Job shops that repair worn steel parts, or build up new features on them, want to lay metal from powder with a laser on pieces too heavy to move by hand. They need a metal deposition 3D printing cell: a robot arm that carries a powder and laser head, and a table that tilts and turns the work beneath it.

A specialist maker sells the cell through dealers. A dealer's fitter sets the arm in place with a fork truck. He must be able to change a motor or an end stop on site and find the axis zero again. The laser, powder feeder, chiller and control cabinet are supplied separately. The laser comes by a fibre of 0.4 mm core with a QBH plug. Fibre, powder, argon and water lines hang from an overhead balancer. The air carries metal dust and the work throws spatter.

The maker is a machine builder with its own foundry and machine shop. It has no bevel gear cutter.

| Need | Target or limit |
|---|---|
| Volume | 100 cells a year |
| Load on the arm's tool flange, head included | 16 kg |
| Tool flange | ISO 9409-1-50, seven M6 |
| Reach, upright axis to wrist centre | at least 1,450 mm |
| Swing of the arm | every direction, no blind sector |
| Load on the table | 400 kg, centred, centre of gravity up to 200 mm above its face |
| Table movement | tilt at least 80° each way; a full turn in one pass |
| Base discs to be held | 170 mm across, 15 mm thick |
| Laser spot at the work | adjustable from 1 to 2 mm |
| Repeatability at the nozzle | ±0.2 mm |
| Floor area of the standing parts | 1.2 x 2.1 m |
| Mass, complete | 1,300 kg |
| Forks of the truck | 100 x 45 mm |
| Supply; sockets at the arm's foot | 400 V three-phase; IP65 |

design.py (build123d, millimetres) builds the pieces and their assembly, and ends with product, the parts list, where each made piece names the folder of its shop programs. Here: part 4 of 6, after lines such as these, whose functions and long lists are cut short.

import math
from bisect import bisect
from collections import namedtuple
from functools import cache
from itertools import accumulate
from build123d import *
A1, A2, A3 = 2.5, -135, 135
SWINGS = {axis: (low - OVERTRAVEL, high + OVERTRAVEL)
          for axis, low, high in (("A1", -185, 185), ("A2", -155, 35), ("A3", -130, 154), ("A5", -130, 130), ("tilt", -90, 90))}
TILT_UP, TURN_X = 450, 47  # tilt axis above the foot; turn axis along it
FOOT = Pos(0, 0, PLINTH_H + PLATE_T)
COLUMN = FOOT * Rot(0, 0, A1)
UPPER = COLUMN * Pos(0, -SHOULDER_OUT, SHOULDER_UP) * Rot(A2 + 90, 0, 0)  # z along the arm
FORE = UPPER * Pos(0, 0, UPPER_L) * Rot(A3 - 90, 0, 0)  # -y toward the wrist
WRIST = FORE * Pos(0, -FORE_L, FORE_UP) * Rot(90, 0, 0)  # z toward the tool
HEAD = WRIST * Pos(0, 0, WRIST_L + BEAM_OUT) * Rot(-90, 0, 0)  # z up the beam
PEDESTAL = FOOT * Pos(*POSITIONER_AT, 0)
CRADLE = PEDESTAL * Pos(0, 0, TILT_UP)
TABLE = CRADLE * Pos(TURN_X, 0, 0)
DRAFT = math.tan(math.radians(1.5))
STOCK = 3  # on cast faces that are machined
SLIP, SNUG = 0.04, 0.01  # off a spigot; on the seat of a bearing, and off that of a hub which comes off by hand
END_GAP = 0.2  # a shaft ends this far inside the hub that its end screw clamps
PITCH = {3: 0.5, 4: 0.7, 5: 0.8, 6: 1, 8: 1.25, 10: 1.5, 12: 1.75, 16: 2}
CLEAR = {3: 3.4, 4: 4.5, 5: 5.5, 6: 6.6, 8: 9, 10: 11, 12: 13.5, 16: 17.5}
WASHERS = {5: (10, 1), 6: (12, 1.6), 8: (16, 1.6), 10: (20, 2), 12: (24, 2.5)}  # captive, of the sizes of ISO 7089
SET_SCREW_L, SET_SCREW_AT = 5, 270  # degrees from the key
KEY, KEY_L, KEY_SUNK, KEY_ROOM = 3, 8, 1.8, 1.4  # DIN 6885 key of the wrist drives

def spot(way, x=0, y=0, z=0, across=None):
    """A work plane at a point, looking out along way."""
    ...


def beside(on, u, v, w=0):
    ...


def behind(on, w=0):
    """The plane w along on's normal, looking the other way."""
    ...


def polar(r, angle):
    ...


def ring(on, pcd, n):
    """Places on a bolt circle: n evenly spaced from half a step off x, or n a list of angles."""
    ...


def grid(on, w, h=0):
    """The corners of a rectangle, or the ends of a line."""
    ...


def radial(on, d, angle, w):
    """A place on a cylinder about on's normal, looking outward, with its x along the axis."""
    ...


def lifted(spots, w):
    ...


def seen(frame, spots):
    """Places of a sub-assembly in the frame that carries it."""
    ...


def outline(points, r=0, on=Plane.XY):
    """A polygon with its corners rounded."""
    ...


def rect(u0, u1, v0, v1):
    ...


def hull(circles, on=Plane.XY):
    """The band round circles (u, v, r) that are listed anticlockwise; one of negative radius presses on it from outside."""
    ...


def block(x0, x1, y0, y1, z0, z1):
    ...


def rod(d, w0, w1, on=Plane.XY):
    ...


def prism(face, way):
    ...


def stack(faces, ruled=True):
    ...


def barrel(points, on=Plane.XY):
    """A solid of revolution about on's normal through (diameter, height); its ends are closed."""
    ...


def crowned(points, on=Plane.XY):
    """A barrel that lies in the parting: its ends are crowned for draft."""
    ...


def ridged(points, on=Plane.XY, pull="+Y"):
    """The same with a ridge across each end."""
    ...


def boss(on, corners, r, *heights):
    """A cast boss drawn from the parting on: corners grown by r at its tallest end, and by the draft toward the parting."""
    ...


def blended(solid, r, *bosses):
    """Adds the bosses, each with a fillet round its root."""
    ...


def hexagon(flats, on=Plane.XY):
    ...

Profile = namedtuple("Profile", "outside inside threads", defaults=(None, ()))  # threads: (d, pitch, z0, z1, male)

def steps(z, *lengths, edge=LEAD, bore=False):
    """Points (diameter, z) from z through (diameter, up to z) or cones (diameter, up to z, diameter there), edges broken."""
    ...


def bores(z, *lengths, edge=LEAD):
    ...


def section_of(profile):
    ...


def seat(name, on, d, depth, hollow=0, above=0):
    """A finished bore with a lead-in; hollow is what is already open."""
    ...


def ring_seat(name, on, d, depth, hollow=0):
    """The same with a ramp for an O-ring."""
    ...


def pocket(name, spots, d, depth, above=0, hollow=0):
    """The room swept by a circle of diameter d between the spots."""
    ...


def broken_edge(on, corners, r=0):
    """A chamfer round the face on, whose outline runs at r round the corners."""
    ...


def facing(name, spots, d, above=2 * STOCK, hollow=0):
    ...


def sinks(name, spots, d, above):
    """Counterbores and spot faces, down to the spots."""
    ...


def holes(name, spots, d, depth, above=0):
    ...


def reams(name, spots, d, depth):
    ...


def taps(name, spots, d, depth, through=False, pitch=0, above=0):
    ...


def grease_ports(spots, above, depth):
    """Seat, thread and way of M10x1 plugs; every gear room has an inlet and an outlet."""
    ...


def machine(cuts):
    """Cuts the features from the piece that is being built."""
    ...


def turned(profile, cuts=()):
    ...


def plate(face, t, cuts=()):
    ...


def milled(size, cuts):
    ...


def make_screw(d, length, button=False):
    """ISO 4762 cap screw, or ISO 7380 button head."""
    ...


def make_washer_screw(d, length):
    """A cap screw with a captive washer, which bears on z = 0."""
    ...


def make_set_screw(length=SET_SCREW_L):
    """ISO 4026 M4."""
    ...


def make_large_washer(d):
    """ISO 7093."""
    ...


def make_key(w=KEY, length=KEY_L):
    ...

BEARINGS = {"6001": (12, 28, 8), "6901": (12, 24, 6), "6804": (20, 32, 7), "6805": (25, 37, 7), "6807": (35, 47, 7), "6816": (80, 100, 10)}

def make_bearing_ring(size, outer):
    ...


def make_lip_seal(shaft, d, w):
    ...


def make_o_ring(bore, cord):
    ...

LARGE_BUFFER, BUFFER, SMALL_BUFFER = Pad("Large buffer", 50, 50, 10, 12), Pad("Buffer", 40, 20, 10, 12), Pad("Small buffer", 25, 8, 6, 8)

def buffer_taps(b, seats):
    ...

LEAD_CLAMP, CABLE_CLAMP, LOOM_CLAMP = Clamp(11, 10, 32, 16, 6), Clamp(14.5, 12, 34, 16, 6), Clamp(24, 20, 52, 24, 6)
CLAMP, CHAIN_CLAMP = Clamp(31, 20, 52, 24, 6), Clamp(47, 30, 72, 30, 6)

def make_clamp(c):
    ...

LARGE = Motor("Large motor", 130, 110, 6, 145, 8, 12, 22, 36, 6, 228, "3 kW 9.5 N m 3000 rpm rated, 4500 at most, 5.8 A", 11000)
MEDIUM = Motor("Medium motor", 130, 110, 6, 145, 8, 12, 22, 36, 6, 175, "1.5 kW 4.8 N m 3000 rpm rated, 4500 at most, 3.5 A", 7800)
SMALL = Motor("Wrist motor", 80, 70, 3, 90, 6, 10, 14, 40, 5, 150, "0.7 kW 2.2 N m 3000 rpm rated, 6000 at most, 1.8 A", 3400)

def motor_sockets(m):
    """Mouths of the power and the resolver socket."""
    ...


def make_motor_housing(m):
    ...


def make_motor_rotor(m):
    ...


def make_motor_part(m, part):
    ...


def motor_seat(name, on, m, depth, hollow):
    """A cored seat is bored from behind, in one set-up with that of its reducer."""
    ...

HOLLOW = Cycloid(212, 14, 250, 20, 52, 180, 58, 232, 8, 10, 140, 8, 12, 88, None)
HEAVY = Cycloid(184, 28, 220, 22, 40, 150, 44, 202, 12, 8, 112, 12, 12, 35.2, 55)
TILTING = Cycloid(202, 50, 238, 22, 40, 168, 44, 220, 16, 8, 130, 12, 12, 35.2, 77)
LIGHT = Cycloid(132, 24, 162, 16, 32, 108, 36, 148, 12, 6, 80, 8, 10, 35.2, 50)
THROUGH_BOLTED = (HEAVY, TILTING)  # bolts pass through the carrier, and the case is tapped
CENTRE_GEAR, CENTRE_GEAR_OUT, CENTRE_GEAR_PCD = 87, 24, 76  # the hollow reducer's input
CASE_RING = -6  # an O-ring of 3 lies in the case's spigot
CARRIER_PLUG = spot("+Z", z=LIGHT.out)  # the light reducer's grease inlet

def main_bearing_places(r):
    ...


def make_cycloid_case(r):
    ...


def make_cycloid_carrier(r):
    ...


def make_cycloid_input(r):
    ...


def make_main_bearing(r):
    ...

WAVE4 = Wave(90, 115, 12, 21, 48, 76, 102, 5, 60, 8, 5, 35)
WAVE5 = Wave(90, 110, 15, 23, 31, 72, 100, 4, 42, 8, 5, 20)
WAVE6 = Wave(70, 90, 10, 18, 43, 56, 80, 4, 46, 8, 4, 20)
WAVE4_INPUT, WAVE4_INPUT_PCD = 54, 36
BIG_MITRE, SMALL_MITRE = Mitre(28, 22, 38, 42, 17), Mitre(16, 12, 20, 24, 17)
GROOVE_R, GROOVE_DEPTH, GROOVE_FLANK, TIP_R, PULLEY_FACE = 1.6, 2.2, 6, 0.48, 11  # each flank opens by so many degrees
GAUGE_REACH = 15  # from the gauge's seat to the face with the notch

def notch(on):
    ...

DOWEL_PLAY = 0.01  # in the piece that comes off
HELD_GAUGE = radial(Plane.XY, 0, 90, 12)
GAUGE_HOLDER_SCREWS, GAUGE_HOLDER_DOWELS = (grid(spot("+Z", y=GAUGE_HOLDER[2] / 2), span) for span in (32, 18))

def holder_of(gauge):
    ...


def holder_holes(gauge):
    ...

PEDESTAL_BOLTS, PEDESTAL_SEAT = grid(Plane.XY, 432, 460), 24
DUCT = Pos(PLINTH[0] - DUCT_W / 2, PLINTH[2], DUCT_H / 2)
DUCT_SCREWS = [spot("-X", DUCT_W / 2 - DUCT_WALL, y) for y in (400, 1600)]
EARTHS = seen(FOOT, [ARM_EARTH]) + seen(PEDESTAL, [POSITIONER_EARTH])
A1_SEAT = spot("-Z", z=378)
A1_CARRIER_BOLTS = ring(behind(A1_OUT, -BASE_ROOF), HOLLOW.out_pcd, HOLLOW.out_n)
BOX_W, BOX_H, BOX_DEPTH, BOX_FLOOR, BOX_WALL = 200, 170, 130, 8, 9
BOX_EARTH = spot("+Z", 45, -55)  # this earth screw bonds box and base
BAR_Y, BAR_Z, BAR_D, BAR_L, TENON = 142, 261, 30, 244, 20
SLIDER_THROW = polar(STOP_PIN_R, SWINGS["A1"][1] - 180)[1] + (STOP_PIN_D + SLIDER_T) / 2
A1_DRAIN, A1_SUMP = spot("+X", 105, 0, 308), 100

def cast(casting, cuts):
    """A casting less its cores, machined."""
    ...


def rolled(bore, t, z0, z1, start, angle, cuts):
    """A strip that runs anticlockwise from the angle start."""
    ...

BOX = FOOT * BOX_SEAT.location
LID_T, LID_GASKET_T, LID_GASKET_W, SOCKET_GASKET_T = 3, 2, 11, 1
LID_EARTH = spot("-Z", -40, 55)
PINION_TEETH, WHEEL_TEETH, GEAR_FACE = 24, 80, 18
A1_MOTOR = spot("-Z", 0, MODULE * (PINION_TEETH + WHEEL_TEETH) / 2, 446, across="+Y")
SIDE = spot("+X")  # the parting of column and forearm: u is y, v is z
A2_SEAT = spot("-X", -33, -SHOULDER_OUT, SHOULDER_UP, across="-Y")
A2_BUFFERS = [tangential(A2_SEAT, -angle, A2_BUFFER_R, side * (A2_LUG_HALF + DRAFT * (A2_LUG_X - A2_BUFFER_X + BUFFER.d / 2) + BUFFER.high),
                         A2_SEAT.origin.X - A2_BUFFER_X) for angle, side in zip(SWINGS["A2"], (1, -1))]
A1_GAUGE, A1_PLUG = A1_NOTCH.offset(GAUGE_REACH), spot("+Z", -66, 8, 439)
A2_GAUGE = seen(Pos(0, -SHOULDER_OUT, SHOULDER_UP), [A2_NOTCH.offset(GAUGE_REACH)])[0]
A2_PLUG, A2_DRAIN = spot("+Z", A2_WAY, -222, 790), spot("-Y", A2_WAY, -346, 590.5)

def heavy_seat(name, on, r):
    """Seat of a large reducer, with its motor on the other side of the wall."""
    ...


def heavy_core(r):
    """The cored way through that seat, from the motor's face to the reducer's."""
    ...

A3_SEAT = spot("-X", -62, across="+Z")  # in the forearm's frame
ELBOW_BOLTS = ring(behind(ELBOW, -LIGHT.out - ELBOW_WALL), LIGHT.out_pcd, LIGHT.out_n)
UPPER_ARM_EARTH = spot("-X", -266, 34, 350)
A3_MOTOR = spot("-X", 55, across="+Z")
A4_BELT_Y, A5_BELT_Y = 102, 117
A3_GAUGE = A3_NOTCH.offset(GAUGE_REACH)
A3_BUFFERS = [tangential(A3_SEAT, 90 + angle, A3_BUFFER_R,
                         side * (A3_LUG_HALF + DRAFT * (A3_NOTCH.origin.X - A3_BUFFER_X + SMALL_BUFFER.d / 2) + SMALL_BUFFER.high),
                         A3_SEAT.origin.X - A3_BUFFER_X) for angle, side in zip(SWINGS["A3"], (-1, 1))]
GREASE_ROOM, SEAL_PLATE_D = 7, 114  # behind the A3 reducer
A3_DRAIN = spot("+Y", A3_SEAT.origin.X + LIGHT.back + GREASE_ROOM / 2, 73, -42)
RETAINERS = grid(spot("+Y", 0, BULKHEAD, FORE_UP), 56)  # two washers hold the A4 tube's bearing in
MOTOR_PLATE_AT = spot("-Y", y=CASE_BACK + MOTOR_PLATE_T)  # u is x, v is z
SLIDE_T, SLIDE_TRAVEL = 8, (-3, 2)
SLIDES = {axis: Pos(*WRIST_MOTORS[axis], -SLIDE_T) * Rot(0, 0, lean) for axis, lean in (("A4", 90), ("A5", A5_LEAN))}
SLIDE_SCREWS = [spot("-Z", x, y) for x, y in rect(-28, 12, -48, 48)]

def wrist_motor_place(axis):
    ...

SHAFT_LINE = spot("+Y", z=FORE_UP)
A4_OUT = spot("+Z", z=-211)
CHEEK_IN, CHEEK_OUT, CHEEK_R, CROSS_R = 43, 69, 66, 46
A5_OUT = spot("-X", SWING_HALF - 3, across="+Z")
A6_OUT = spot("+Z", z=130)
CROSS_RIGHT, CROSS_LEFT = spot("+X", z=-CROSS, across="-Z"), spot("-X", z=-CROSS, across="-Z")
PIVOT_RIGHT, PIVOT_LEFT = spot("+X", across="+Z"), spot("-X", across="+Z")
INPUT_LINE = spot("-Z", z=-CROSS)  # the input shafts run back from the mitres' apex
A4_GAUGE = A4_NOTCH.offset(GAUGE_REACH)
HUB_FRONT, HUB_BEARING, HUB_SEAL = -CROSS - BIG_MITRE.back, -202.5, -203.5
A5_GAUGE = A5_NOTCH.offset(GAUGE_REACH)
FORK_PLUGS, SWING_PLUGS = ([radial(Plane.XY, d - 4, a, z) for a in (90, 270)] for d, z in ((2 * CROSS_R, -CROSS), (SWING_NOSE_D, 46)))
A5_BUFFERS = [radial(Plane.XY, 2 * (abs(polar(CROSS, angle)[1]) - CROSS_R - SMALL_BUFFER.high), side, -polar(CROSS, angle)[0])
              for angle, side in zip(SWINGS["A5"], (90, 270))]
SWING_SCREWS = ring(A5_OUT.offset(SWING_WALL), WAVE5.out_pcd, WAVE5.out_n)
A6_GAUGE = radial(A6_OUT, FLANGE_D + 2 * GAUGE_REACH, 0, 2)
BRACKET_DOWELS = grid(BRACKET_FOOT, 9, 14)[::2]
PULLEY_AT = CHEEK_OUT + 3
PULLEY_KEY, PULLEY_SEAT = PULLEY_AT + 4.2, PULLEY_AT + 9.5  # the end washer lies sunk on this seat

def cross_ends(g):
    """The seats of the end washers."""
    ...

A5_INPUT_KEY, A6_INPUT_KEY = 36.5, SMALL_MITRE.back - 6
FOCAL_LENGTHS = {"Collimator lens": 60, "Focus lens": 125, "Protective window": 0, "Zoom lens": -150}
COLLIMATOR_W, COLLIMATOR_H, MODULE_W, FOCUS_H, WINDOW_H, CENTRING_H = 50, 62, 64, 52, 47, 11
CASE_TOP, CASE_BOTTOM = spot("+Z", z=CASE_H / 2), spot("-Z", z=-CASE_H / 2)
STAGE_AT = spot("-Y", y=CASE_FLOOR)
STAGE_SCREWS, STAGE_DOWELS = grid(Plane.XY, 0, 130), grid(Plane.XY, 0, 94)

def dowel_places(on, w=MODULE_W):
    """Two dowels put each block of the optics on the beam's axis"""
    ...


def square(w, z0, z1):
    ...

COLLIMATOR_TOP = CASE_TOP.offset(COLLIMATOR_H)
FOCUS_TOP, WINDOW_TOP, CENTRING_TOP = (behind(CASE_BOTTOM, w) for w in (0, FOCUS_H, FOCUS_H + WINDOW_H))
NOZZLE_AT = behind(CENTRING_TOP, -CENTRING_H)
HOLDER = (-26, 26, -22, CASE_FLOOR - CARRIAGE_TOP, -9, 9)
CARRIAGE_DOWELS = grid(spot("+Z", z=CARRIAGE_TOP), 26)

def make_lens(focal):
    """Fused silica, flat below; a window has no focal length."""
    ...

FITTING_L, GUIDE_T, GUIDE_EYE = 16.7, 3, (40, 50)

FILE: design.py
def make_cable_gland():
    with BuildPart() as gland:
        revolve(section_of(Profile(steps(-6, (8, 0), (10.5, 15)))), Axis.Z)
        extrude(hexagon(11), amount=4)
        machine([holes("way", [spot("+Z", z=15)], 4.5, 21)])
    return gland.part


def make_hose_guide():
    """It lies under the collimator's screws."""
    half, (x, y) = COLLIMATOR_W / 2, GUIDE_EYE
    shape = outline([(-half, -half), (half, -half), (x + 16, y - 14), (x + 16, y + 16), (x - 14, y + 16), (-half, half)], 4)
    top = spot("+Z", z=GUIDE_T)
    return plate(shape, GUIDE_T, [holes("fibre receiver", [top], 43, GUIDE_T), holes("eye", [beside(top, x, y)], 16, GUIDE_T),
                                  holes("screws", grid(top, 38, 38), CLEAR[4], GUIDE_T)])


@cache
def make_hose_fitting():
    with BuildPart() as fitting:
        revolve(section_of(Profile(steps(-4, (5, 0), (9.8, 14.5), (8, FITTING_L), edge=0.3))), Axis.Z)
        extrude(hexagon(10), amount=4)
        machine([holes("way", [spot("+Z", z=FITTING_L)], 2.5, FITTING_L + 4)])
    return fitting.part

# ================================================================ positioner: pedestal and tilt axis
FRONT = spot("-Y")  # the parting of pedestal and cradle: u is x, v is z
UPRIGHT_R, UPRIGHT_BACK, IRON_WALL = 138, -248, 13
HUB_RIBS = (-54, -18, 18, 54)  # round the collar behind the upright, in degrees from the level
TILT_SEAT = spot("+X", -136, 0, TILT_UP, across="+Z")
CABLE_WAY = (-50, 205)
CABLE_INLET = spot("-X", UPRIGHT_BACK, *CABLE_WAY)
CHAIN_FOOT = spot("+X", TILT_SEAT.origin.X, *CABLE_WAY)
# Two stop blocks lie on a ledge of the upright, each with a buffer on its top
STOP, STOP_BUFFER = (-25, 25, -15, 15, 0, 76), spot("+Y", 0, 15, 23)
STOPS = grid(spot("+X", TILT_SEAT.origin.X, 0, 296), 216)
LEDGE_TOP = STOPS[0].origin.Z + STOP[2]
BLANKING_SCREW = spot("+X", TILT_SEAT.origin.X, -112, 234)
CRADLE_RIM = 256
TILT_GAUGE = radial(TILT_SEAT, CRADLE_RIM + 2 * GAUGE_REACH, 180, HELD_GAUGE.origin.Z)
TILT_PLUG, TILT_DRAIN = (spot("+Y", TILT_SEAT.origin.X - TILTING.back - 2.5, y, TILT_UP + z) for y, z in ((109, 76), (UPRIGHT_R - 2, -76)))
on_upright = lambda *size: [spot("+X", TILT_SEAT.origin.X, y, z) for y, z in rect(*size)]
PEDESTAL_CUTS = [
    facing("foot", grid(spot("-Z", -4), 470, 490), 40, hollow=220),
    pocket("foot relief", grid(spot("-Z"), 290, 510), 40, 4, hollow=220),
    *heavy_seat("tilt", TILT_SEAT, TILTING),
    facing("chain pad", on_upright(-125, 125, 169, 233), 24, above=5),
    facing("stop seats", on_upright(-131, 131, LEDGE_TOP + 12, LEDGE_TOP + 34), 24, above=STOP[5] + 4),
    facing("probe way", on_upright(-12, 12, 236, LEDGE_TOP + 6), 24, above=STOP[5] + 4),
    pocket("cable way", [spot("+X", TILT_SEAT.origin.X, *CABLE_WAY)], 44, 22),
    pocket("cable way", [CABLE_INLET], 44, 22),
    *[pocket("foot bolt seat", grid(spot("+Y" if y > 0 else "-Y", x, math.copysign(abs(y) - 14, y), PEDESTAL_SEAT + 11), 28), 22, 0, above=42)
      for x, y, _ in (s.origin for s in PEDESTAL_BOLTS)],
    holes("foot bolts", lifted(PEDESTAL_BOLTS, PEDESTAL_SEAT), CLEAR[16], PEDESTAL_SEAT),
    holes("pilots for taper pins", grid(spot("+Z", -186, 0, PEDESTAL_SEAT + 3), 0, 480), 8, PEDESTAL_SEAT + 3),
    taps("chain clamp", grid(CHAIN_FOOT, CHAIN_CLAMP.span), 6, 20, through=True),
    taps("stops", [*(s for on in STOPS for s in grid(on, 24)), BLANKING_SCREW], 8, 20, through=True), *holder_holes(TILT_GAUGE),
    *grease_ports([TILT_PLUG], 14, 47), *grease_ports([TILT_DRAIN], 3, 74),
]


def across(sections, r):
    """A body through side outlines (y, x0, x1, z0, z1), the same before and behind the parting."""
    both = [(-y, *rest) for y, *rest in sections[:0:-1]] + sections
    return stack([hull([(*c, r) for c in rect(x0 + r, x1 - r, z0 + r, z1 - r)], FRONT.offset(y)) for y, x0, x1, z0, z1 in both])


def arch(x, r, low):
    top = Edge.make_three_point_arc((x, r, TILT_UP), (x, 0, TILT_UP + r), (x, -r, TILT_UP))
    corners = [(x, -r, TILT_UP), (x, -r, low), (x, r, low), (x, r, TILT_UP)]
    return Face(Wire([top, *(Edge.make_line(a, b) for a, b in zip(corners, corners[1:]))]))


def blend(y):
    """The hollow that leads the upright into the foot."""
    x, z = TILT_SEAT.origin.X - 1 - DRAFT * abs(y), 111 - DRAFT * abs(y)
    hollow = Edge.make_three_point_arc((x, y, z + 52), (x + 17, y, z + 15), (x + 60, y, z))
    corners = [(x + 60, y, z), (x + 60, y, 100), (x - 10, y, 100), (x - 10, y, z + 52), (x, y, z + 52)]
    return Face(Wire([hollow, *(Edge.make_line(a, b) for a, b in zip(corners, corners[1:]))]))


@cache
def pedestal_casting():
    face, r = TILT_SEAT.origin.X, UPRIGHT_R
    flange = prism(outline([(0, -6), (255, -1.2), (255, 25.6), (0, 30.4), (-255, 25.6), (-255, -1.2)], 0, SIDE.offset(-250)), (500, 0, 0))
    flange &= prism(outline([(-247, 0), (-242, -260), (240, -260), (245, 0), (240, 260), (-242, 260)], 0, spot("+Z", z=-10)), (0, 0, 50))
    foot = across([(0, -200, 237, 4, 112), (186, -162, 232, 9, 107), (198, -158, 188, 9.5, 106), (242, -155, 184, 11, 104), (252, -148, 178, 12, 94)], 12)
    upright = stack([arch(UPRIGHT_BACK - 1, r - 13, 12), arch(UPRIGHT_BACK + 12, r, 12), arch(face - 9, r, 12), arch(face + 1, r - 7, 12)])
    upright &= prism(outline([(face, 0), (face - 3, 150), (UPRIGHT_BACK + 3, 150), (UPRIGHT_BACK, 0), (UPRIGHT_BACK + 3, -150), (face - 3, -150)]), (0, 0, 700))
    hub = ridged([(260, -147), (270, -104), (262, -10), (262, 2)], TILT_SEAT)
    shelf = lambda half, x, z0, z1: stack([outline(rect(-150, x + grow, z0 - grow, z1 + grow), 0, FRONT.offset(y))
                                           for y, grow in ((-half, 0), (0, DRAFT * half), (half, 0))])
    pad, ledge = shelf(130, face + 1.2, 163, 319), shelf(129, face + STOP[5] - 0.5, LEDGE_TOP - 30, LEDGE_TOP + 2)
    ribs = [boss(FRONT, [(UPRIGHT_BACK - 25, TILT_UP + z), (UPRIGHT_BACK + 6, TILT_UP + z)], 7, -y, y) for y, z in (polar(r - 1, a) for a in HUB_RIBS)]
    skin = blended(flange, 2, foot) + upright + stack([blend(y) for y in (-128, 0, 128)]) + hub + ribs + pad + ledge
    room = stack([arch(x, r - IRON_WALL - 2, 60) for x in (UPRIGHT_BACK + IRON_WALL + 2, face - IRON_WALL - 3)]) - rod(270, -160, 0, TILT_SEAT)
    room += across([(0, -230, 222, -62, 98), (120, -227, 219, -59, 95), (126, -140, 218, -58.5, 94.5), (178, -138, 216, -57, 93),
                    (188, -137, 170, -56.5, 92.5), (236, -135, 168, -55, 90)], 10)
    room -= rod(26, -45, 0, TILT_DRAIN)
    way = [(TILTING.pcd + 24, -200), (TILTING.pcd + 21, -TILTING.motor - 5), *heavy_core(TILTING), (TILTING.body - 8, 50)]
    return skin, [room, crowned(way, TILT_SEAT)]


def make_pedestal():
    return cast(pedestal_casting(), PEDESTAL_CUTS)


STOP_SCREWS = grid(spot("+Z", z=66), 24)
STOP_CUTS = [sinks("screw heads", STOP_SCREWS, 15, 10), holes("screws", STOP_SCREWS, CLEAR[8], 66), buffer_taps(BUFFER, [STOP_BUFFER])]


def make_tilt_stop():
    return milled(STOP, STOP_CUTS)


# ================================================================ cradle and table
TILT_FACE = spot("-X", TILT_SEAT.origin.X, across="+Z")
TURN_SEAT = spot("+Z", TURN_X, 0, 85)
TURN_MOTOR = TURN_SEAT.offset(-LIGHT.motor)
CRADLE_TOP, CRADLE_HALF = 113, 114
BRUSH_AT = spot("-Y", 68, -122, 88)
TURN_CLAMP = spot("+X", TURN_X + CRADLE_HALF - 0.5, 0, 87, across="+Z")
BRUSH_SCREWS, CRADLE_EARTH = grid(Plane.XY, 64), spot("-Y", 0, -105.5, -46)
# At each end of the tilt one end of this cross peg lands on a buffer
PEG_R, PEG_Z = 17, 106
PEG_END = (TILT_UP - STOPS[0].origin.Z - STOP[3] - BUFFER.high + polar(PEG_Z + PEG_R, SWINGS["tilt"][1])[0])
HUB_D, TURN_GAUGE_PAD = 170, spot("+Z", TURN_X, 0, CRADLE_TOP - 1)
TURN_GAUGE = radial(TURN_GAUGE_PAD, HUB_D + 2 * GAUGE_REACH, 90, HELD_GAUGE.origin.Z)
TURN_DRAIN = spot("+Y", TURN_X, CRADLE_HALF - 4, TURN_SEAT.origin.Z - LIGHT.back - GREASE_ROOM / 2)
CRADLE_CUTS = [
    facing("rim", [TILT_FACE.offset(-2)], CRADLE_RIM + 14, hollow=216),
    pocket("tilt flange room", [TILT_FACE.offset(-2)], TILTING.flange + 4, TILTING.flange_t + 1, hollow=194),
    pocket("tilt case room", [TILT_FACE.offset(-TILTING.flange_t - 3)], TILTING.body + 4, TILTING.out - TILTING.flange_t - 6, hollow=56),
    seat("tilt carrier pilot", TILT_FACE.offset(3 - TILTING.out), TILTING.carrier, 3, hollow=56),
    pocket("turn flange room", [TURN_SEAT], HUB_D + 4, 0, above=34, hollow=120),
    ring_seat("turn reducer", TURN_SEAT, LIGHT.body, LIGHT.back + GREASE_ROOM, hollow=98),
    facing("gauge pad", grid(beside(TURN_GAUGE_PAD, 0, HUB_D / 2 + 9), 44), 21, above=4), *holder_holes(TURN_GAUGE),
    notch(seen(Pos(0, 0, -TILT_UP), [TILT_GAUGE.offset(-GAUGE_REACH)])[0]), *grease_ports([TURN_DRAIN], 9, 46),
    facing("turn motor face", [behind(TURN_MOTOR)], 178, hollow=98),
    *motor_seat("turn", behind(TURN_MOTOR), MEDIUM, LIGHT.motor - LIGHT.back - GREASE_ROOM, 98),
    facing("brush pad", grid(BRUSH_AT, 90, 20), 26, above=STOCK),
    facing("clamp pad", grid(TURN_CLAMP, 40), 22, above=5), taps("clamp", grid(TURN_CLAMP, CABLE_CLAMP.span), 6, 9),
    pocket("plug notch", [seen(TURN_MOTOR.location, motor_sockets(MEDIUM))[0].offset(28)], 44, 26),
    facing("earth pad", [CRADLE_EARTH, beside(CRADLE_EARTH, 30, 0)], 22, above=4),
    pocket("window", grid(spot("-Y", -80, -136, -16), 24, 62), 22, 48),
    taps("tilt carrier bolts", ring(TILT_FACE.offset(-TILTING.out), TILTING.out_pcd, TILTING.out_n), 12, 25),
    taps("turn case screws", ring(TURN_SEAT, LIGHT.pcd, LIGHT.n), 6, 16),
    taps("brush", seen(BRUSH_AT.location, BRUSH_SCREWS), 8, 16), taps("earth stud", [CRADLE_EARTH], 6, 13),
]


@cache
def cradle_casting():
    plan = lambda r, z: hull([(TURN_X, 0, r), (-104, r - 12, 12), (-104, 12 - r, 12)], spot("+Z", z=z))
    bowl = stack([plan(CRADLE_HALF - 8, -110), plan(CRADLE_HALF - 2, 56), plan(CRADLE_HALF + 3, 62), plan(CRADLE_HALF + 3, 125)])
    side = lambda y, grow: outline([(-125, -96 - grow), (-20, -74 - grow), (175, -14 - grow), (175, CRADLE_TOP + grow), (-125, CRADLE_TOP + grow)], 0, FRONT.offset(y))
    skin = bowl & stack([side(-130, 0), side(0, 130 * DRAFT), side(130, 0)])
    skin &= barrel([(250, -126), (254, -110), (330, -30), (340, 200)], SIDE)  # shoulders that run into the round flange
    skin += ridged([(200, -80), (250, -38), (CRADLE_RIM, -32), (CRADLE_RIM, 0)], TILT_FACE)
    skin += [boss(FRONT, rect(-104, -56, -70, 44), 8, 134) & rod(292, -130, 0, SIDE), boss(FRONT, rect(24, 112, 78, 98), 8, STOCK - BRUSH_AT.origin.Y)]
    skin += boss(FRONT, [(TILT_SEAT.origin.X + STOP_BUFFER.origin.Z, PEG_Z)], PEG_R, -PEG_END, PEG_END)
    floor = TURN_MOTOR.origin.Z - STOCK
    well = crowned([(184, -120), (184, floor - 2), (102, floor), (102, 62), (126, 63), (126, 88), (170, 89), (170, 165)], spot("+Z", TURN_X))
    flange = crowned([(60, -100), (60, -38), (200, -36), (200, -22), (228, -21), (228, 50)], TILT_FACE)
    wings = [barrel([(46, -160), (46, 72), (30, 80)], spot("+Z", -32, y)) for y in (-76, 76)]
    return skin, [well + flange + wings + rod(26, -74, 74, spot("+Y", -40, 0, TURN_MOTOR.origin.Z + 18))]


def make_cradle():
    return cast(cradle_casting(), CRADLE_CUTS)


# The chain's moving end hangs from a plate under the earth brush
CHAIN_PLATE_T = 6
CHAIN_PLATE = [(-48, -16), (84, -16), (84, -56), (172, -56), (172, -20), (140, 16), (-48, 16)]
CHAIN_HEAD = spot("+Z", 128, -38, CHAIN_PLATE_T)
CHAIN_PLATE_CUTS = [taps("clamp", grid(CHAIN_HEAD, CHAIN_CLAMP.span), 6, CHAIN_PLATE_T, through=True)]


def make_chain_end():
    c = CHAIN_CLAMP
    with BuildPart() as fitting:
        extrude(outline(rect(-c.span / 2 - 7, c.span / 2 + 7, -c.bore / 2 - 4, c.bore / 2 + 4), 16), amount=c.foot)
        add(rod(c.bore + 7, 0, c.wide))
        machine([holes("conduit", [spot("+Z", z=c.wide)], c.bore, c.wide), holes("screws", grid(spot("+Z", z=c.foot), c.span), CLEAR[6], c.foot)])
    return fitting.part


def make_chain_plate():
    screws = holes("screws", lifted(BRUSH_SCREWS, CHAIN_PLATE_T), CLEAR[8], CHAIN_PLATE_T)
    return plate(outline(CHAIN_PLATE, 5), CHAIN_PLATE_T, [screws, *CHAIN_PLATE_CUTS])


TURN_OUT = TURN_SEAT.origin.Z + LIGHT.out
HUB_PCD, TABLE_D, TABLE_T, TABLE_TOP = 138, 356, 22, 250  # the face plate is faced on both sides
TABLE_UNDER = TABLE_TOP - TABLE_T


def make_brush_holder():
    return plate(outline(rect(-47, 47, -16, 28), 3), 6, [holes("screws", lifted(BRUSH_SCREWS, 6), CLEAR[8], 6)])


def make_earth_brush():
    """Copper bar, two braid loops and the shoe that rides on the table's hub; y is up."""
    reach = BRUSH_AT.origin.Y - CHAIN_PLATE_T
    with BuildPart() as brush:
        add([block(-50, 60, 28, 36, -12, 12), block(-36, 4, 36, 58, -50, 8)])
        with BuildSketch(Plane.XY.offset(-8)):
            with Locations((-16, 50)):
                SlotOverall(130, 30)
                SlotOverall(120, 20, mode=Mode.SUBTRACT)
        extrude(amount=14)
        add(rod(HUB_D + 0.1, 0, 80, spot("+Y", TURN_X - BRUSH_AT.origin.X, 0, reach)), mode=Mode.SUBTRACT)
    return brush.part


HUB_BOLTS = ring(spot("+Z", z=TURN_OUT + 22), LIGHT.out_pcd, LIGHT.out_n)
# The hub's spigot centres both the face plate and the build plate, and a dowel clocks each
SPIGOT_D, SPIGOT_PROUD, TABLE_DOWEL_D, TABLE_DOWEL_L = 114, 5, 12, 28
HUB_DOWEL, WORK_DOWEL = spot("+Z", HUB_PCD / 2), spot("+Z", 55, 135)
TABLE_HUB = Profile(steps(TURN_OUT - 3, (HUB_D, TABLE_UNDER), (SPIGOT_D - 2 * SLIP, TABLE_TOP + SPIGOT_PROUD)),
                    bores(TURN_OUT - 3, (LIGHT.carrier, TURN_OUT), (50, TURN_OUT + 22), (104, TABLE_TOP + SPIGOT_PROUD)))


def table_dowel(on, tight):
    return reams("dowel", [on], TABLE_DOWEL_D + 2 * DOWEL_PLAY * (not tight), TABLE_DOWEL_L / 2 + 1)


TABLE_HUB_CUTS = [holes("carrier bolts", [behind(s, -22) for s in HUB_BOLTS], CLEAR[10], 22),
                  taps("face plate", ring(spot("+Z", z=TABLE_UNDER), HUB_PCD, 6), 10, 22), table_dowel(HUB_DOWEL.offset(TABLE_UNDER), True),
                  notch(radial(Plane.XY, HUB_D, 90, TURN_GAUGE.origin.Z))]


def make_table_hub():
    return turned(TABLE_HUB, TABLE_HUB_CUTS)


BAND_T, BAND_H = 2, 88
BAND_BORE = TABLE_D + 0.6  # clears the laser-cut rim
BAND_D = BAND_BORE + 2 * BAND_T
BAND_SEAM, BAND_GAP = -90, 1  # degrees
BAND_ANGLES = [BAND_SEAM + a for a in (-6, 6, 90, 180, 270)]
FACE_PLATE_BOLTS = ring(spot("+Z", z=TABLE_T - 11), HUB_PCD, 6)
BUILD_W, BUILD_T, BUILD_CORNER, BUILD_BOLTS = 320, 30, 36, grid(Plane.XY, 200, 200)
FACE_PLATE_CUTS = [seat("hub pilot", spot("-Z"), SPIGOT_D, TABLE_T, hollow=SPIGOT_D - 2), sinks("bolt heads", FACE_PLATE_BOLTS, 18, 11),
                   table_dowel(behind(HUB_DOWEL), False), table_dowel(WORK_DOWEL.offset(TABLE_T), True),
                   holes("hub bolts", lifted(FACE_PLATE_BOLTS, 11), CLEAR[10], TABLE_T),
                   taps("work bolts", lifted(BUILD_BOLTS, TABLE_T), 10, TABLE_T, through=True),
                   taps("band screws", [radial(Plane.XY, TABLE_D, a, TABLE_T / 2) for a in BAND_ANGLES], 5, 12),
                   broken_edge(spot("+Z", z=TABLE_T), [(0, 0)], TABLE_D / 2)]


def make_face_plate():
    return plate(hull([(0, 0, TABLE_D / 2)]), TABLE_T, FACE_PLATE_CUTS)


BAND_SCREWS = [radial(Plane.XY, BAND_D, a, BAND_H - TABLE_T / 2) for a in BAND_ANGLES]
SEAM_STRAP_T, SEAM_STRAP_Z, SEAM_STRAP_ANGLE = 3, (1, 61), 18  # behind the seam
SEAM_SCREWS = [radial(Plane.XY, BAND_D, BAND_SEAM + a, z) for a in (-5, 5) for z in (9, 31, 53)]
SEAM_STRAP_CUTS = [taps("screws", lifted(SEAM_SCREWS, -BAND_T), 4, SEAM_STRAP_T + 1, through=True)]
BAND_CUTS = [holes("screws", BAND_SCREWS, CLEAR[5], BAND_T + 1), holes("seam screws", SEAM_SCREWS, CLEAR[4], BAND_T + 1)]


def make_table_band():
    return rolled(BAND_BORE, BAND_T, 0, BAND_H - 1, BAND_SEAM + BAND_GAP / 2, 360 - BAND_GAP, BAND_CUTS)


def make_seam_strap():
    return rolled(BAND_BORE - 2 * SEAM_STRAP_T, SEAM_STRAP_T, *SEAM_STRAP_Z, BAND_SEAM - SEAM_STRAP_ANGLE / 2, SEAM_STRAP_ANGLE, SEAM_STRAP_CUTS)


SUBSTRATE_D, SUBSTRATE_T, SUBSTRATE_PROUD = 170, 15, 13
STRAP_W, STRAP_T = 30, 10  # tempered steel: at 25 N m on its screw a strap bears 550 MPa, and presses with 9.6 kN
STRAPS = [Rot(0, 0, a) * Pos(105, 0, BUILD_T + SUBSTRATE_PROUD) for a in (0, 90, 180, 270)]
STRAP_HEEL = spot("+Z", 36, 0, STRAP_T)
BUILD_PLATE = square(BUILD_W, 0, BUILD_T)
BUILD_OUTLINE = [tuple(beside(Plane(Rot(0, 0, a)), BUILD_W / 2, side * (BUILD_W / 2 - BUILD_CORNER)).origin)[:2] for a in range(0, 360, 90) for side in (-1, 1)]
BUILD_PLATE_CUTS = [sinks("bolt heads", lifted(BUILD_BOLTS, BUILD_T - 11), 18, 11), holes("bolts", lifted(BUILD_BOLTS, BUILD_T - 11), CLEAR[10], BUILD_T - 11),
                    taps("clamp screws", [Plane(s).offset(-SUBSTRATE_PROUD) for s in STRAPS], 8, 23),
                    pocket("substrate recess", [spot("+Z", z=BUILD_T)], SUBSTRATE_D + 0.4, SUBSTRATE_T - SUBSTRATE_PROUD),
                    taps("lifting threads", [radial(Plane.XY, BUILD_W, a, BUILD_T / 2) for a in range(0, 360, 90)], 8, 16),
                    seat("hub pilot", spot("-Z"), SPIGOT_D, SPIGOT_PROUD + 1), table_dowel(behind(WORK_DOWEL), False),
                    *[broken_edge(on, BUILD_OUTLINE) for on in (spot("-Z"), spot("+Z", z=BUILD_T))],
                    *[facing("corner", seen(Rot(0, 0, a), grid(spot(way, (BUILD_W - BUILD_CORNER) / math.sqrt(2) + 15, 0, BUILD_T / 2), 0, 52)), 30, BUILD_T / 2)
                      for a in range(45, 360, 90) for way in ("+Z", "-Z")]]
STRAP_CUTS = [taps("heel screw", [STRAP_HEEL], 8, STRAP_T, through=True)]


def make_build_plate():
    return milled(BUILD_PLATE, BUILD_PLATE_CUTS)


def make_substrate():
    return plate(hull([(0, 0, SUBSTRATE_D / 2)]), SUBSTRATE_T)


def make_strap_clamp():
    half = STRAP_W / 2
    shape = outline([(-34, -8), (-20, -half), (48, -half), (48, half), (-20, half), (-34, 8)], 3)
    return plate(shape, STRAP_T, [pocket("slot", grid(spot("+Z", 4, 0, STRAP_T), 16), CLEAR[8], STRAP_T), *STRAP_CUTS])


# ================================================================ assembly
pieces, bodies, joins, fitted, places_of = {}, {"frame": []}, [], {}, {}
ORANGE, BLACK, IVORY = "#f2600c paint", "black paint", "#d3d5cc paint"
ALLOY, CAST_ALLOY, SHEET_ALLOY = "aluminium 6061-T6", "aluminium A356", "aluminium 5052-H32"
MILD, C45, TOUGH = "mild steel S235", "steel C45", "alloy steel 42CrMo4"  # the last comes quenched and tempered


def made(material, finish, *names, **more):
    for name in names:
        pieces[name] = {"folder": name.lower().replace(" ", "_"), "material": material, "finish": finish, **more}


def bought(name, sold_as, material=None, finish=None, grams=None, **more):
    known = {"material": material, "finish": finish, "grams": grams}
    pieces[name] = {"bought": sold_as, **{k: v for k, v in known.items() if v}, **more}


def threads(spots, d, length, male=False, pitch=0):
    return [{"male": male, "d": d, "pitch": pitch or PITCH[d], "from": s.origin, "to": s.offset(-length).origin} for s in spots]


def threads_of(profile):
    return [t for d, pitch, z0, z1, male in profile.threads for t in threads([spot("+Z", z=z1)], d, z1 - z0, male, pitch)]


def put(name, shape, body, frame, spots=(Plane.XY,), tag=None):
    """Copies of a piece on a body; tag names them for the joins and the order."""
    places = [frame * (s if isinstance(s, Location) else s.location) for s in spots]
    first = sum(copy.rpartition("-")[0] == name for copy in places_of) + 1
    copies = [f"{name}-{first + k}" for k in range(len(places))]
    places_of.update(zip(copies, places))
    bodies.setdefault(body, []).extend(copies)
    fitted.setdefault(tag or name, []).extend(copies)
    return [place * shape for place in places]


# The reducers' joints carry their torque by friction: these bolts are class 10.9, and stand on washers where they bear on aluminium
HIGH_TENSILE = {(12, 80), (10, 40), (6, 30), (5, 20)}


def screws(d, length, body, frame, spots, tag, button=False):
    name, strong = f"{'Button screw' if button else 'Screw'} M{d}x{length}", (d, length) in HIGH_TENSILE
    bought(name, f"{'ISO7380' if button else 'ISO4762'} M{d}x{length}{' 10.9' * strong}", finish="blackened steel" if d > 5 or strong else "zinc steel")
    return put(name, make_screw(d, length, button), body, frame, spots, tag)


def washered_screws(tag):
    d, length, body, frame, seats = WASHERED[tag]
    name = f"Washer screw M{d}x{length}"
    bought(name, f"cap screw M{d}x{length}, class 10.9, with captive washer", "alloy steel", "blackened steel",
           threads=threads([Plane.XY], d, length - WASHERS[d][1], male=True))
    return put(name, make_washer_screw(d, length), body, frame, seats, f"{tag} screws")


def at_each(places, name, shape, part, z=0):
    return [c for tag, (body, frame, seats) in places.items() for c in put(name, shape, body, frame, lifted(seats, z), f"{tag} {part}")]


def o_rings(bore, body, frame, spots, tag):
    bought(f"O-ring {bore}x2", f"ORING {bore}x2")
    return put(f"O-ring {bore}x2", make_o_ring(bore + 0.4, 2), body, frame, spots, tag)


def set_screws(body, frame, places, tag):
    return put("Set screw M4x5", make_set_screw(), body, frame, [radial(Plane.XY, d + 2 * SET_SCREW_L, SET_SCREW_AT, z) for z, d in places.items()], tag)


def end_washers():
    return [c for tag, (body, frame, seats) in END_SCREWS.items() for c in put("Large washer M4", make_large_washer(4), body, frame, seats, f"{tag} washer")]


def end_screws():
    return [c for tag, (body, frame, seats) in END_SCREWS.items() for c in screws(4, 10, body, frame, lifted(seats, 1), f"{tag} screw", True)]


def lens(name):
    return put(name, make_lens(FOCAL_LENGTHS[name]), "zoom" if name == "Zoom lens" else "tool", HEAD, [LENS_CELLS[name].offset(-14)])


def case_rings(r):
    name = f"O-ring {r.body - 6}x3"
    bought(name, f"ORING {r.body - 6}x3")
    places = [(f"{axis} case ring", g.case, g.place, CASE_RING) for axis, g in REDUCERS.items() if g.size is r]
    return [c for tag, body, frame, z in places for c in put(name, make_o_ring(r.body - 5.4, 3), body, frame, along(z), tag)]


def bearing(size, outer, body, frame, spots, tag):
    name = f"Bearing {size} {'outer' if outer else 'inner'} ring"
    bore, d, w = BEARINGS[size]
    if bore <= 25:
        bought(name, f"BEARING {size}")
    else:
        bought(name, f"thin section bearing {bore} x {d} x {w}, radial, sealed", "bearing steel", "bright steel")
    return put(name, make_bearing_ring(size, outer), body, frame, spots, f"{tag} {'outer' if outer else 'inner'}")


def keys(body, frame, d, heights, tag):
    return put("Key 3x3x8", make_key(), body, frame, [radial(Plane.XY, d - 2 * KEY_SUNK, 0, z) for z in heights], tag)


def along(*heights):
    return [spot("+Z", z=z) for z in heights]


def one(tag):
    return fitted[tag][0]


def join(how, *pairs):
    for tag, other in pairs:
        mates = fitted[other] if len(fitted[other]) == len(fitted[tag]) else [one(other)] * len(fitted[tag])
        joins.extend([copy, mate, how] for copy, mate in zip(fitted[tag], mates))


def direction(frame, way):
    return [round(v, 6) for v in Plane(frame * spot(way).location).z_dir]


def point(frame, *at):
    return [round(v, 4) for v in (frame * Pos(*at)).position]


def step(tags, way="+Z", travel=0, frame=None):
    """Fits the tagged copies from the side way of their own frame, or of the frame given; one step for each direction."""
    tags = [tags] if isinstance(tags, str) else tags
    copies, by_way = [c for t in tags for c in ([t] if t[0] == "@" else fitted[t])], {}
    for copy in copies:
        own = frame or places_of[copy if len(tags) == 1 else copies[0]]
        by_way.setdefault(tuple(direction(own, way)), []).append(copy)
    travel = travel or int(copies[0].rpartition("-")[0].rpartition("x")[2]) + 4  # a screw comes from its length away
    return [{"put": group, "from": side, "travel": travel} for side, group in by_way.items()]


def secured(tag, travel=30):
    return step(f"{tag} washer", travel=travel) + step(f"{tag} screw", travel=travel)


def from_aside(tag, travel, frame):
    """Screws under an overhang are brought in toward frame's axis, and then go down."""
    outward = lambda copy: Plane(frame).to_local_coords(places_of[copy].position)
    aside = lambda copy: (frame * Pos(Vector(outward(copy).X, outward(copy).Y).normalized() * 150)).position - frame.position
    return [{"put": [c], "path": [[travel * v for v in direction(places_of[c], "+Z")], [round(v, 3) for v in aside(c)]]} for c in fitted[tag]]


def group(name, *lists):
    return [{"group": name, "steps": sum(lists, [])}]


def hinge(name, on, moves, frame, way="+Z", span=None):
    joint = {"name": name, "type": "hinge", "on": on, "moves": moves, "at": point(frame, 0, 0, 0), "axis": direction(frame, way)}
    return {**joint, "range": span} if span else joint


# Each motor: its size, the body that carries it, its rotor's body, and its place
Drive = namedtuple("Drive", "motor on rotor place")
DRIVES = {
    "A1": Drive(LARGE, "column", "A1 rotor", COLUMN * A1_MOTOR.location),
    "A2": Drive(LARGE, "column", "A2 rotor", COLUMN * A2_SEAT.offset(-HEAVY.motor).location),
    "A3": Drive(MEDIUM, "forearm", "A3 rotor", FORE * A3_MOTOR.location),
    "A4": Drive(SMALL, "forearm", "A4 rotor", FORE * wrist_motor_place("A4")),
    "A5": Drive(SMALL, "forearm", "A5 rotor", FORE * wrist_motor_place("A5")),
    "A6": Drive(SMALL, "forearm", "A6 shaft", FORE * wrist_motor_place("A6")),
    "tilt": Drive(LARGE, "frame", "tilt rotor", PEDESTAL * TILT_SEAT.offset(-TILTING.motor).location),
    "turn": Drive(MEDIUM, "cradle", "turn rotor", CRADLE * TURN_MOTOR.location),
}
# Each cycloidal reducer: its size and ratio, the bodies of its case, carrier and input, and its place
Gearbox = namedtuple("Gearbox", "size ratio case carrier input place")
REDUCERS = {
    "A1": Gearbox(HOLLOW, 36.75, "column", "frame", "A1 wheel", COLUMN * A1_SEAT.location),
    "A2": Gearbox(HEAVY, 121, "column", "upper arm", "A2 rotor", COLUMN * A2_SEAT.location),
    "A3": Gearbox(LIGHT, 121, "forearm", "upper arm", "A3 rotor", FORE * A3_SEAT.location),
    "tilt": Gearbox(TILTING, 261, "frame", "cradle", "tilt rotor", PEDESTAL * TILT_SEAT.location),
    "turn": Gearbox(LIGHT, 141, "cradle", "table", "turn rotor", CRADLE * TURN_SEAT.location),
}
CARRIER_TURNS = {"A1": Rot(0, 0, A1), "A2": Rot(0, 0, -A2)}
MOTOR_PARTS = {"housing": 0.45, "stator": 0.23, "rotor": 0.2, "brake": 0.1, "resolver": 0.02}  # shares of the mass
REDUCER_PARTS = {"case": 0.33, "carrier": 0.56, "input": 0, "main bearing": 0.03, "seal": 0.005}
REDUCER_DATA = {HOLLOW: ("hollow, size 100C, 980 N m", 19500), HEAVY: ("size 125, 1225 N m", 13900),
                TILTING: ("size 160, 1930 N m at 8 rpm", 22000), LIGHT: ("size 42, 412 N m", 6300)}


def motors(m, part):
    name = f"{m.name} {part}"
    shape = make_motor_housing(m) if part == "housing" else make_motor_rotor(m) if part == "rotor" else make_motor_part(m, part)
    finish = {"housing": BLACK, "stator": "copper", "resolver": "brass"}.get(part, "bright steel")
    sold_as = f"AC servo motor 400 V {m.sold_as}, with resolver and 24 V spring brake"
    bought(name, sold_as, "aluminium" if part == "housing" else "steel", finish, round(m.grams * MOTOR_PARTS[part]))
    return [c for axis, d in DRIVES.items() if d.motor is m
            for c in put(name, shape, d.rotor if part == "rotor" else d.on, d.place * (PINION_TURN if (axis, part) == ("A1", "rotor") else Pos()),
                         tag=f"{axis} motor {part}")]


def reducer(axis, part):
    g = REDUCERS[axis]
    r, name, (size, grams) = g.size, f"{axis.capitalize()} reducer {part}", REDUCER_DATA[g.size]
    tapped = {"case": threads(ring(behind(Plane.XY), r.pcd, r.n), r.screw, r.flange_t) * (r in THROUGH_BOLTED),
              "carrier": threads(ring(spot("+Z", z=r.out), r.out_pcd, r.out_n), r.out_screw, 22) * (r not in THROUGH_BOLTED)
                         + threads([CARRIER_PLUG], 10, 12, pitch=1) * (r is LIGHT),
              "input": threads(ring(spot("-Z", z=-CENTRE_GEAR_OUT), CENTRE_GEAR_PCD, 6), 5, 12) * (r is HOLLOW)}.get(part)
    look = ("rubber NBR", "black rubber") if part == "seal" else ("alloy steel", "grey steel" if part == "case" else "bright steel")
    bought(name, f"cycloidal reducer, {size}, {g.ratio} to 1", *look, round(grams * REDUCER_PARTS[part]), **({"threads": tapped} if tapped else {}))
    shape, body, spots = {
        "case": lambda: (make_cycloid_case(r), g.case, along(0)),
        "carrier": lambda: (make_cycloid_carrier(r), g.carrier, [CARRIER_TURNS.get(axis, Pos())]),
        "input": lambda: (make_cycloid_input(r), g.input, along(0)),
        "main bearing": lambda: (make_main_bearing(r), g.case, main_bearing_places(r)),
        "seal": lambda: (make_lip_seal(r.carrier, r.carrier + 14, 6), g.case, along(r.front - 7)),
    }[part]()
    return put(name, shape, body, g.place, spots, f"{axis} reducer {part}")


WAVES = {"A4": (WAVE4, "size 25 with hollow input, 80 to 1, 63 N m", 2050, A4_OUT, "forearm", "fork", "A4 shaft"),
         "A5": (WAVE5, "flat unit 25 with input shaft, 80 to 1, 63 N m", 1500, A5_OUT, "fork", "swing", "A5 input"),
         "A6": (WAVE6, "unit 20 with input shaft, 50 to 1, 25 N m", 1400, A6_OUT, "swing", "tool", "A6 input")}
# Shoulder, end and key of the solid inputs, from the output face
WAVE_INPUTS = {"A5": [x - A5_OUT.origin.X for x in (CHEEK_OUT, PULLEY_SEAT - END_GAP, PULLEY_KEY)],
               "A6": [A6_OUT.origin.Z - z for z in (SMALL_MITRE.back, SMALL_MITRE.front + END_GAP, A6_INPUT_KEY)]}


def wave(axis, part, shape, turn=0):
    w, size, grams, on, *carried = WAVES[axis]
    k, name = ("housing", "output", "input").index(part), f"{axis} reducer {part}"
    tapped = [None, threads(ring(Plane.XY, w.out_pcd, w.out_n), w.out_screw, 11),
              threads(ring(spot("-Z", z=-WAVE4_INPUT), WAVE4_INPUT_PCD, 6), 3, 5.5) if w is WAVE4
              else threads([spot("-Z", z=-WAVE_INPUTS[axis][1])], 4, 11)][k]
    bought(name, f"strain wave reducer, {size}", "alloy steel", "bright steel" if k else "grey steel", round(grams * (0.7, 0.22, 0)[k]),
           **({"threads": tapped} if tapped else {}))
    return put(name, shape, carried[k], WRIST * on.location * Rot(0, 0, turn))


def motor_of(axis):
    return [f"{axis} motor {part}" for part in MOTOR_PARTS]


def reducer_of(axis):
    return [f"{axis} reducer {part}" for part in (REDUCER_PARTS if axis in REDUCERS else ("housing", "output", "input"))]


def motor_screws(axis, length):
    d = DRIVES[axis]
    return screws(d.motor.screw, length, d.on, d.place, ring(behind(Plane.XY, -d.motor.flange), d.motor.pcd, 4), f"{axis} motor screws")


def clamps(c):
    name = {LEAD_CLAMP: "Lead clamp", CABLE_CLAMP: "Cable clamp", LOOM_CLAMP: "Loom clamp", CLAMP: "Conduit clamp", CHAIN_CLAMP: "Chain clamp"}[c]
    bought(name, f"hinged saddle clamp for conduit of {c.bore}", "PA6", "#c9cbc8 plastic" if c is CHAIN_CLAMP else "black plastic")
    return [copy for tag, (size, body, place) in CLAMPS.items() if size is c for copy in put(name, make_clamp(c), body, place, tag=tag)]


def clamp_screws(length, *on):
    return [copy for tag, (c, body, place) in CLAMPS.items() if body in on
            for copy in screws(6, length, body, place, grid(spot("+Z", z=c.foot), c.span), f"{tag} screws")]


def cross_bearings(outer):
    return [copy for name, (frame, g, housing) in CROSSES.items() for side, z in (("inside", g.back), ("outside", CHEEK_OUT - 8))
            for copy in bearing("6001", outer, ("swing" if housing == "Trunnion" else "fork") if outer else name, frame, along(z), f"{name} {side}")]


def cross_group(name, last):
    """A cross shaft takes its inner bearing, and enters its housing with the collar's cone toward the seal."""
    spacer = step(f"{name} spacer", travel=20) if f"{name} spacer" in fitted else []
    return group(name, step(CROSSES[name][2], travel=10), step(f"{name} seal", travel=22),
                 group(f"{name} spindle", step(f"{name} shaft", travel=10), step([f"{name} inside outer", f"{name} inside inner"], "-Z", 32)),
                 step(f"@{name} spindle", "-Z", 65, CROSSES[name][0]), step([f"{name} outside outer", f"{name} outside inner"], "+Z", 24),
                 spacer, step(f"{name} shim", "-Z", 24), step(f"{name} keys", travel=4), step(f"{name} gear", "-Z", 20), secured(f"{name} gear"),
                 last, step(f"{name} ring", "-Z", 50))

PINION_TURN = Rot(0, 0, 180 / PINION_TEETH)
A5_CROSS, A6_CROSS, A6_PIVOT, A5_PIVOT = (WRIST * on.location for on in (CROSS_RIGHT, CROSS_LEFT, PIVOT_LEFT, PIVOT_RIGHT))
CROSSES = {"A5 cross": (A5_CROSS, BIG_MITRE, "A5 cartridge"), "A6 cross": (A6_CROSS, SMALL_MITRE, "A6 cartridge"),
           "A6 pivot": (A6_PIVOT, SMALL_MITRE, "Trunnion")}
PIVOTS = (("A5 input", A5_PIVOT), ("A6 pivot", A6_PIVOT))
MOTOR_PULLEYS = {a: DRIVES[a].place * Pos(0, 0, MOTOR_PLATE_AT.origin.Y + SLIDE_T - y - PULLEY_FACE)
                 for a, y in (("A4", A4_BELT_Y), ("A5", A5_BELT_Y))}
HUB_BEARINGS = (("hub rear", HUB_BEARING), ("hub front", HUB_FRONT - 7))
INPUTS, SHAFTS = WRIST * INPUT_LINE.location, FORE * SHAFT_LINE.location
NOZZLE, FIBRE = HEAD * NOZZLE_AT.location, HEAD * COLLIMATOR_TOP.location
LID, BRUSH = BOX * Pos(0, 0, BOX_DEPTH + LID_GASKET_T), CRADLE * BRUSH_AT.location
SOCKETS = LID * Pos(0, 0, SOCKET_GASKET_T)
FACE_PLATE, WORK = TABLE * Pos(0, 0, TABLE_UNDER), TABLE * Pos(0, 0, TABLE_TOP)
BAND = TABLE * Pos(0, 0, TABLE_TOP - BAND_H)
BELT_MIDDLE, PULLEY_END = PULLEY_AT + PULLEY_FACE / 2, behind(Plane.XY, PULLEY_AT + PULLEY_FACE)
LENS_CELLS = {"Collimator lens": behind(CASE_TOP), "Focus lens": FOCUS_TOP, "Zoom lens": spot("+Z", z=HOLDER[5])}
GUIDE_GROMMET = beside(COLLIMATOR_TOP, *GUIDE_EYE, GUIDE_T)
# What a large washer and its screw hold on: the body, its frame, and the washers' seats
END_SCREWS = {**{f"{name} {part}": (name, frame, [on]) for name, (frame, g, _) in CROSSES.items() for part, on in zip(("gear", "pulley"), cross_ends(g))},
              "A5 input pulley": ("A5 input", A5_PIVOT, along(PULLEY_SEAT)), "A6 pinion": ("A6 shaft", INPUTS, cross_ends(SMALL_MITRE)[:1]),
              "A6 input gear": ("A6 input", WRIST, cross_ends(SMALL_MITRE)[:1]), "A4 tube": ("forearm", FORE, RETAINERS)}
SHIMS = {**{name: (name, frame, along(g.back)) for name, (frame, g, _) in CROSSES.items()},
         "A6 pinion": ("A6 shaft", INPUTS, along(SMALL_MITRE.back)), "A6 input": ("A6 input", WRIST, along(SMALL_MITRE.back))}
GAUGES = {"A1": ("column", COLUMN, [A1_GAUGE]), "A2": ("column", COLUMN, [A2_GAUGE]), "A3": ("forearm", FORE, [A3_GAUGE]),
          "A4": ("forearm", WRIST, [A4_GAUGE]), "A5": ("fork", WRIST, [A5_GAUGE]), "A6": ("swing", WRIST, [A6_GAUGE]),
          "tilt": ("frame", PEDESTAL, [TILT_GAUGE]), "turn": ("cradle", CRADLE, [TURN_GAUGE])}
GAUGE_HOLDERS = {axis: (body, frame * holder_of(on), along(0)) for axis, (body, frame, (on,)) in GAUGES.items() if axis in ("tilt", "turn")}
HOLDER_DOWELS = {"A6 holder": ("swing", WRIST * A6_GAUGE.location, BRACKET_DOWELS),
                 **{f"{axis} holder": (body, frame, GAUGE_HOLDER_DOWELS) for axis, (body, frame, _) in GAUGE_HOLDERS.items()}}
PLUGS = {"base": ("frame", FOOT, [A1_DRAIN]), "column": ("column", COLUMN, [A1_PLUG, A2_PLUG, A2_DRAIN]),
         "A3 carrier": ("upper arm", REDUCERS["A3"].place, [CARRIER_PLUG]), "forearm": ("forearm", FORE, [A3_DRAIN]),
         "fork": ("fork", WRIST, FORK_PLUGS), "swing": ("swing", WRIST, SWING_PLUGS), "pedestal": ("frame", PEDESTAL, [TILT_PLUG, TILT_DRAIN]),
         "turn carrier": ("table", REDUCERS["turn"].place, [CARRIER_PLUG]), "cradle": ("cradle", CRADLE, [TURN_DRAIN])}
BUFFERS = {"A2": ("column", COLUMN, A2_BUFFERS), "tilt": ("frame", PEDESTAL, [seen(on.location, [STOP_BUFFER])[0] for on in STOPS[::-1]])}
SMALL_BUFFERS = {"A3": ("forearm", FORE, A3_BUFFERS), "A5": ("swing", WRIST, A5_BUFFERS)}
EARTH_POINTS = {"plate": ("frame", Pos(), EARTHS), "lid": ("frame", LID, [LID_EARTH]), "cradle": ("cradle", CRADLE, [CRADLE_EARTH]),
                "upper arm": ("upper arm", UPPER, [UPPER_ARM_EARTH])}
BOX_EARTH_POINT = {"box": ("frame", BOX, [BOX_EARTH.offset(BOX_FLOOR)])}
# Bolts on washers: thread, length, body, frame and the washers' seats
WASHERED = {"A1 carrier": (12, 45, "frame", FOOT, A1_CARRIER_BOLTS), "A3 carrier": (10, 40, "upper arm", UPPER, ELBOW_BOLTS),
            "A2 case": (8, 70, "column", DRIVES["A2"].place, ring(behind(Plane.XY), HEAVY.pcd, HEAVY.n)),
            "tilt case": (8, 95, "frame", DRIVES["tilt"].place, ring(behind(Plane.XY), TILTING.pcd, TILTING.n)),
            "swing": (5, 20, "swing", WRIST, SWING_SCREWS), "strap": (8, 45, "table", WORK, [s * Pos(0, 0, STRAP_T) for s in STRAPS]),
            "duct": (6, 16, "frame", DUCT, DUCT_SCREWS), **{f"{a} slide": (6, 16, "forearm", DRIVES[a].place, SLIDE_SCREWS) for a in SLIDES}}
HEAD_DOWELS = {"housing": ("tool", HEAD, dowel_places(CASE_TOP, COLLIMATOR_W) + dowel_places(CASE_BOTTOM) + seen(STAGE_AT.location, STAGE_DOWELS)),
               "window": ("tool", HEAD, dowel_places(WINDOW_TOP) + dowel_places(behind(CENTRING_TOP))),
               "holder": ("zoom", HEAD, [behind(s) for s in seen(STAGE_AT.location, CARRIAGE_DOWELS)])}
A1_SLIDER = FOOT * Pos(-SLIDER_THROW, BAR_Y, BAR_Z)
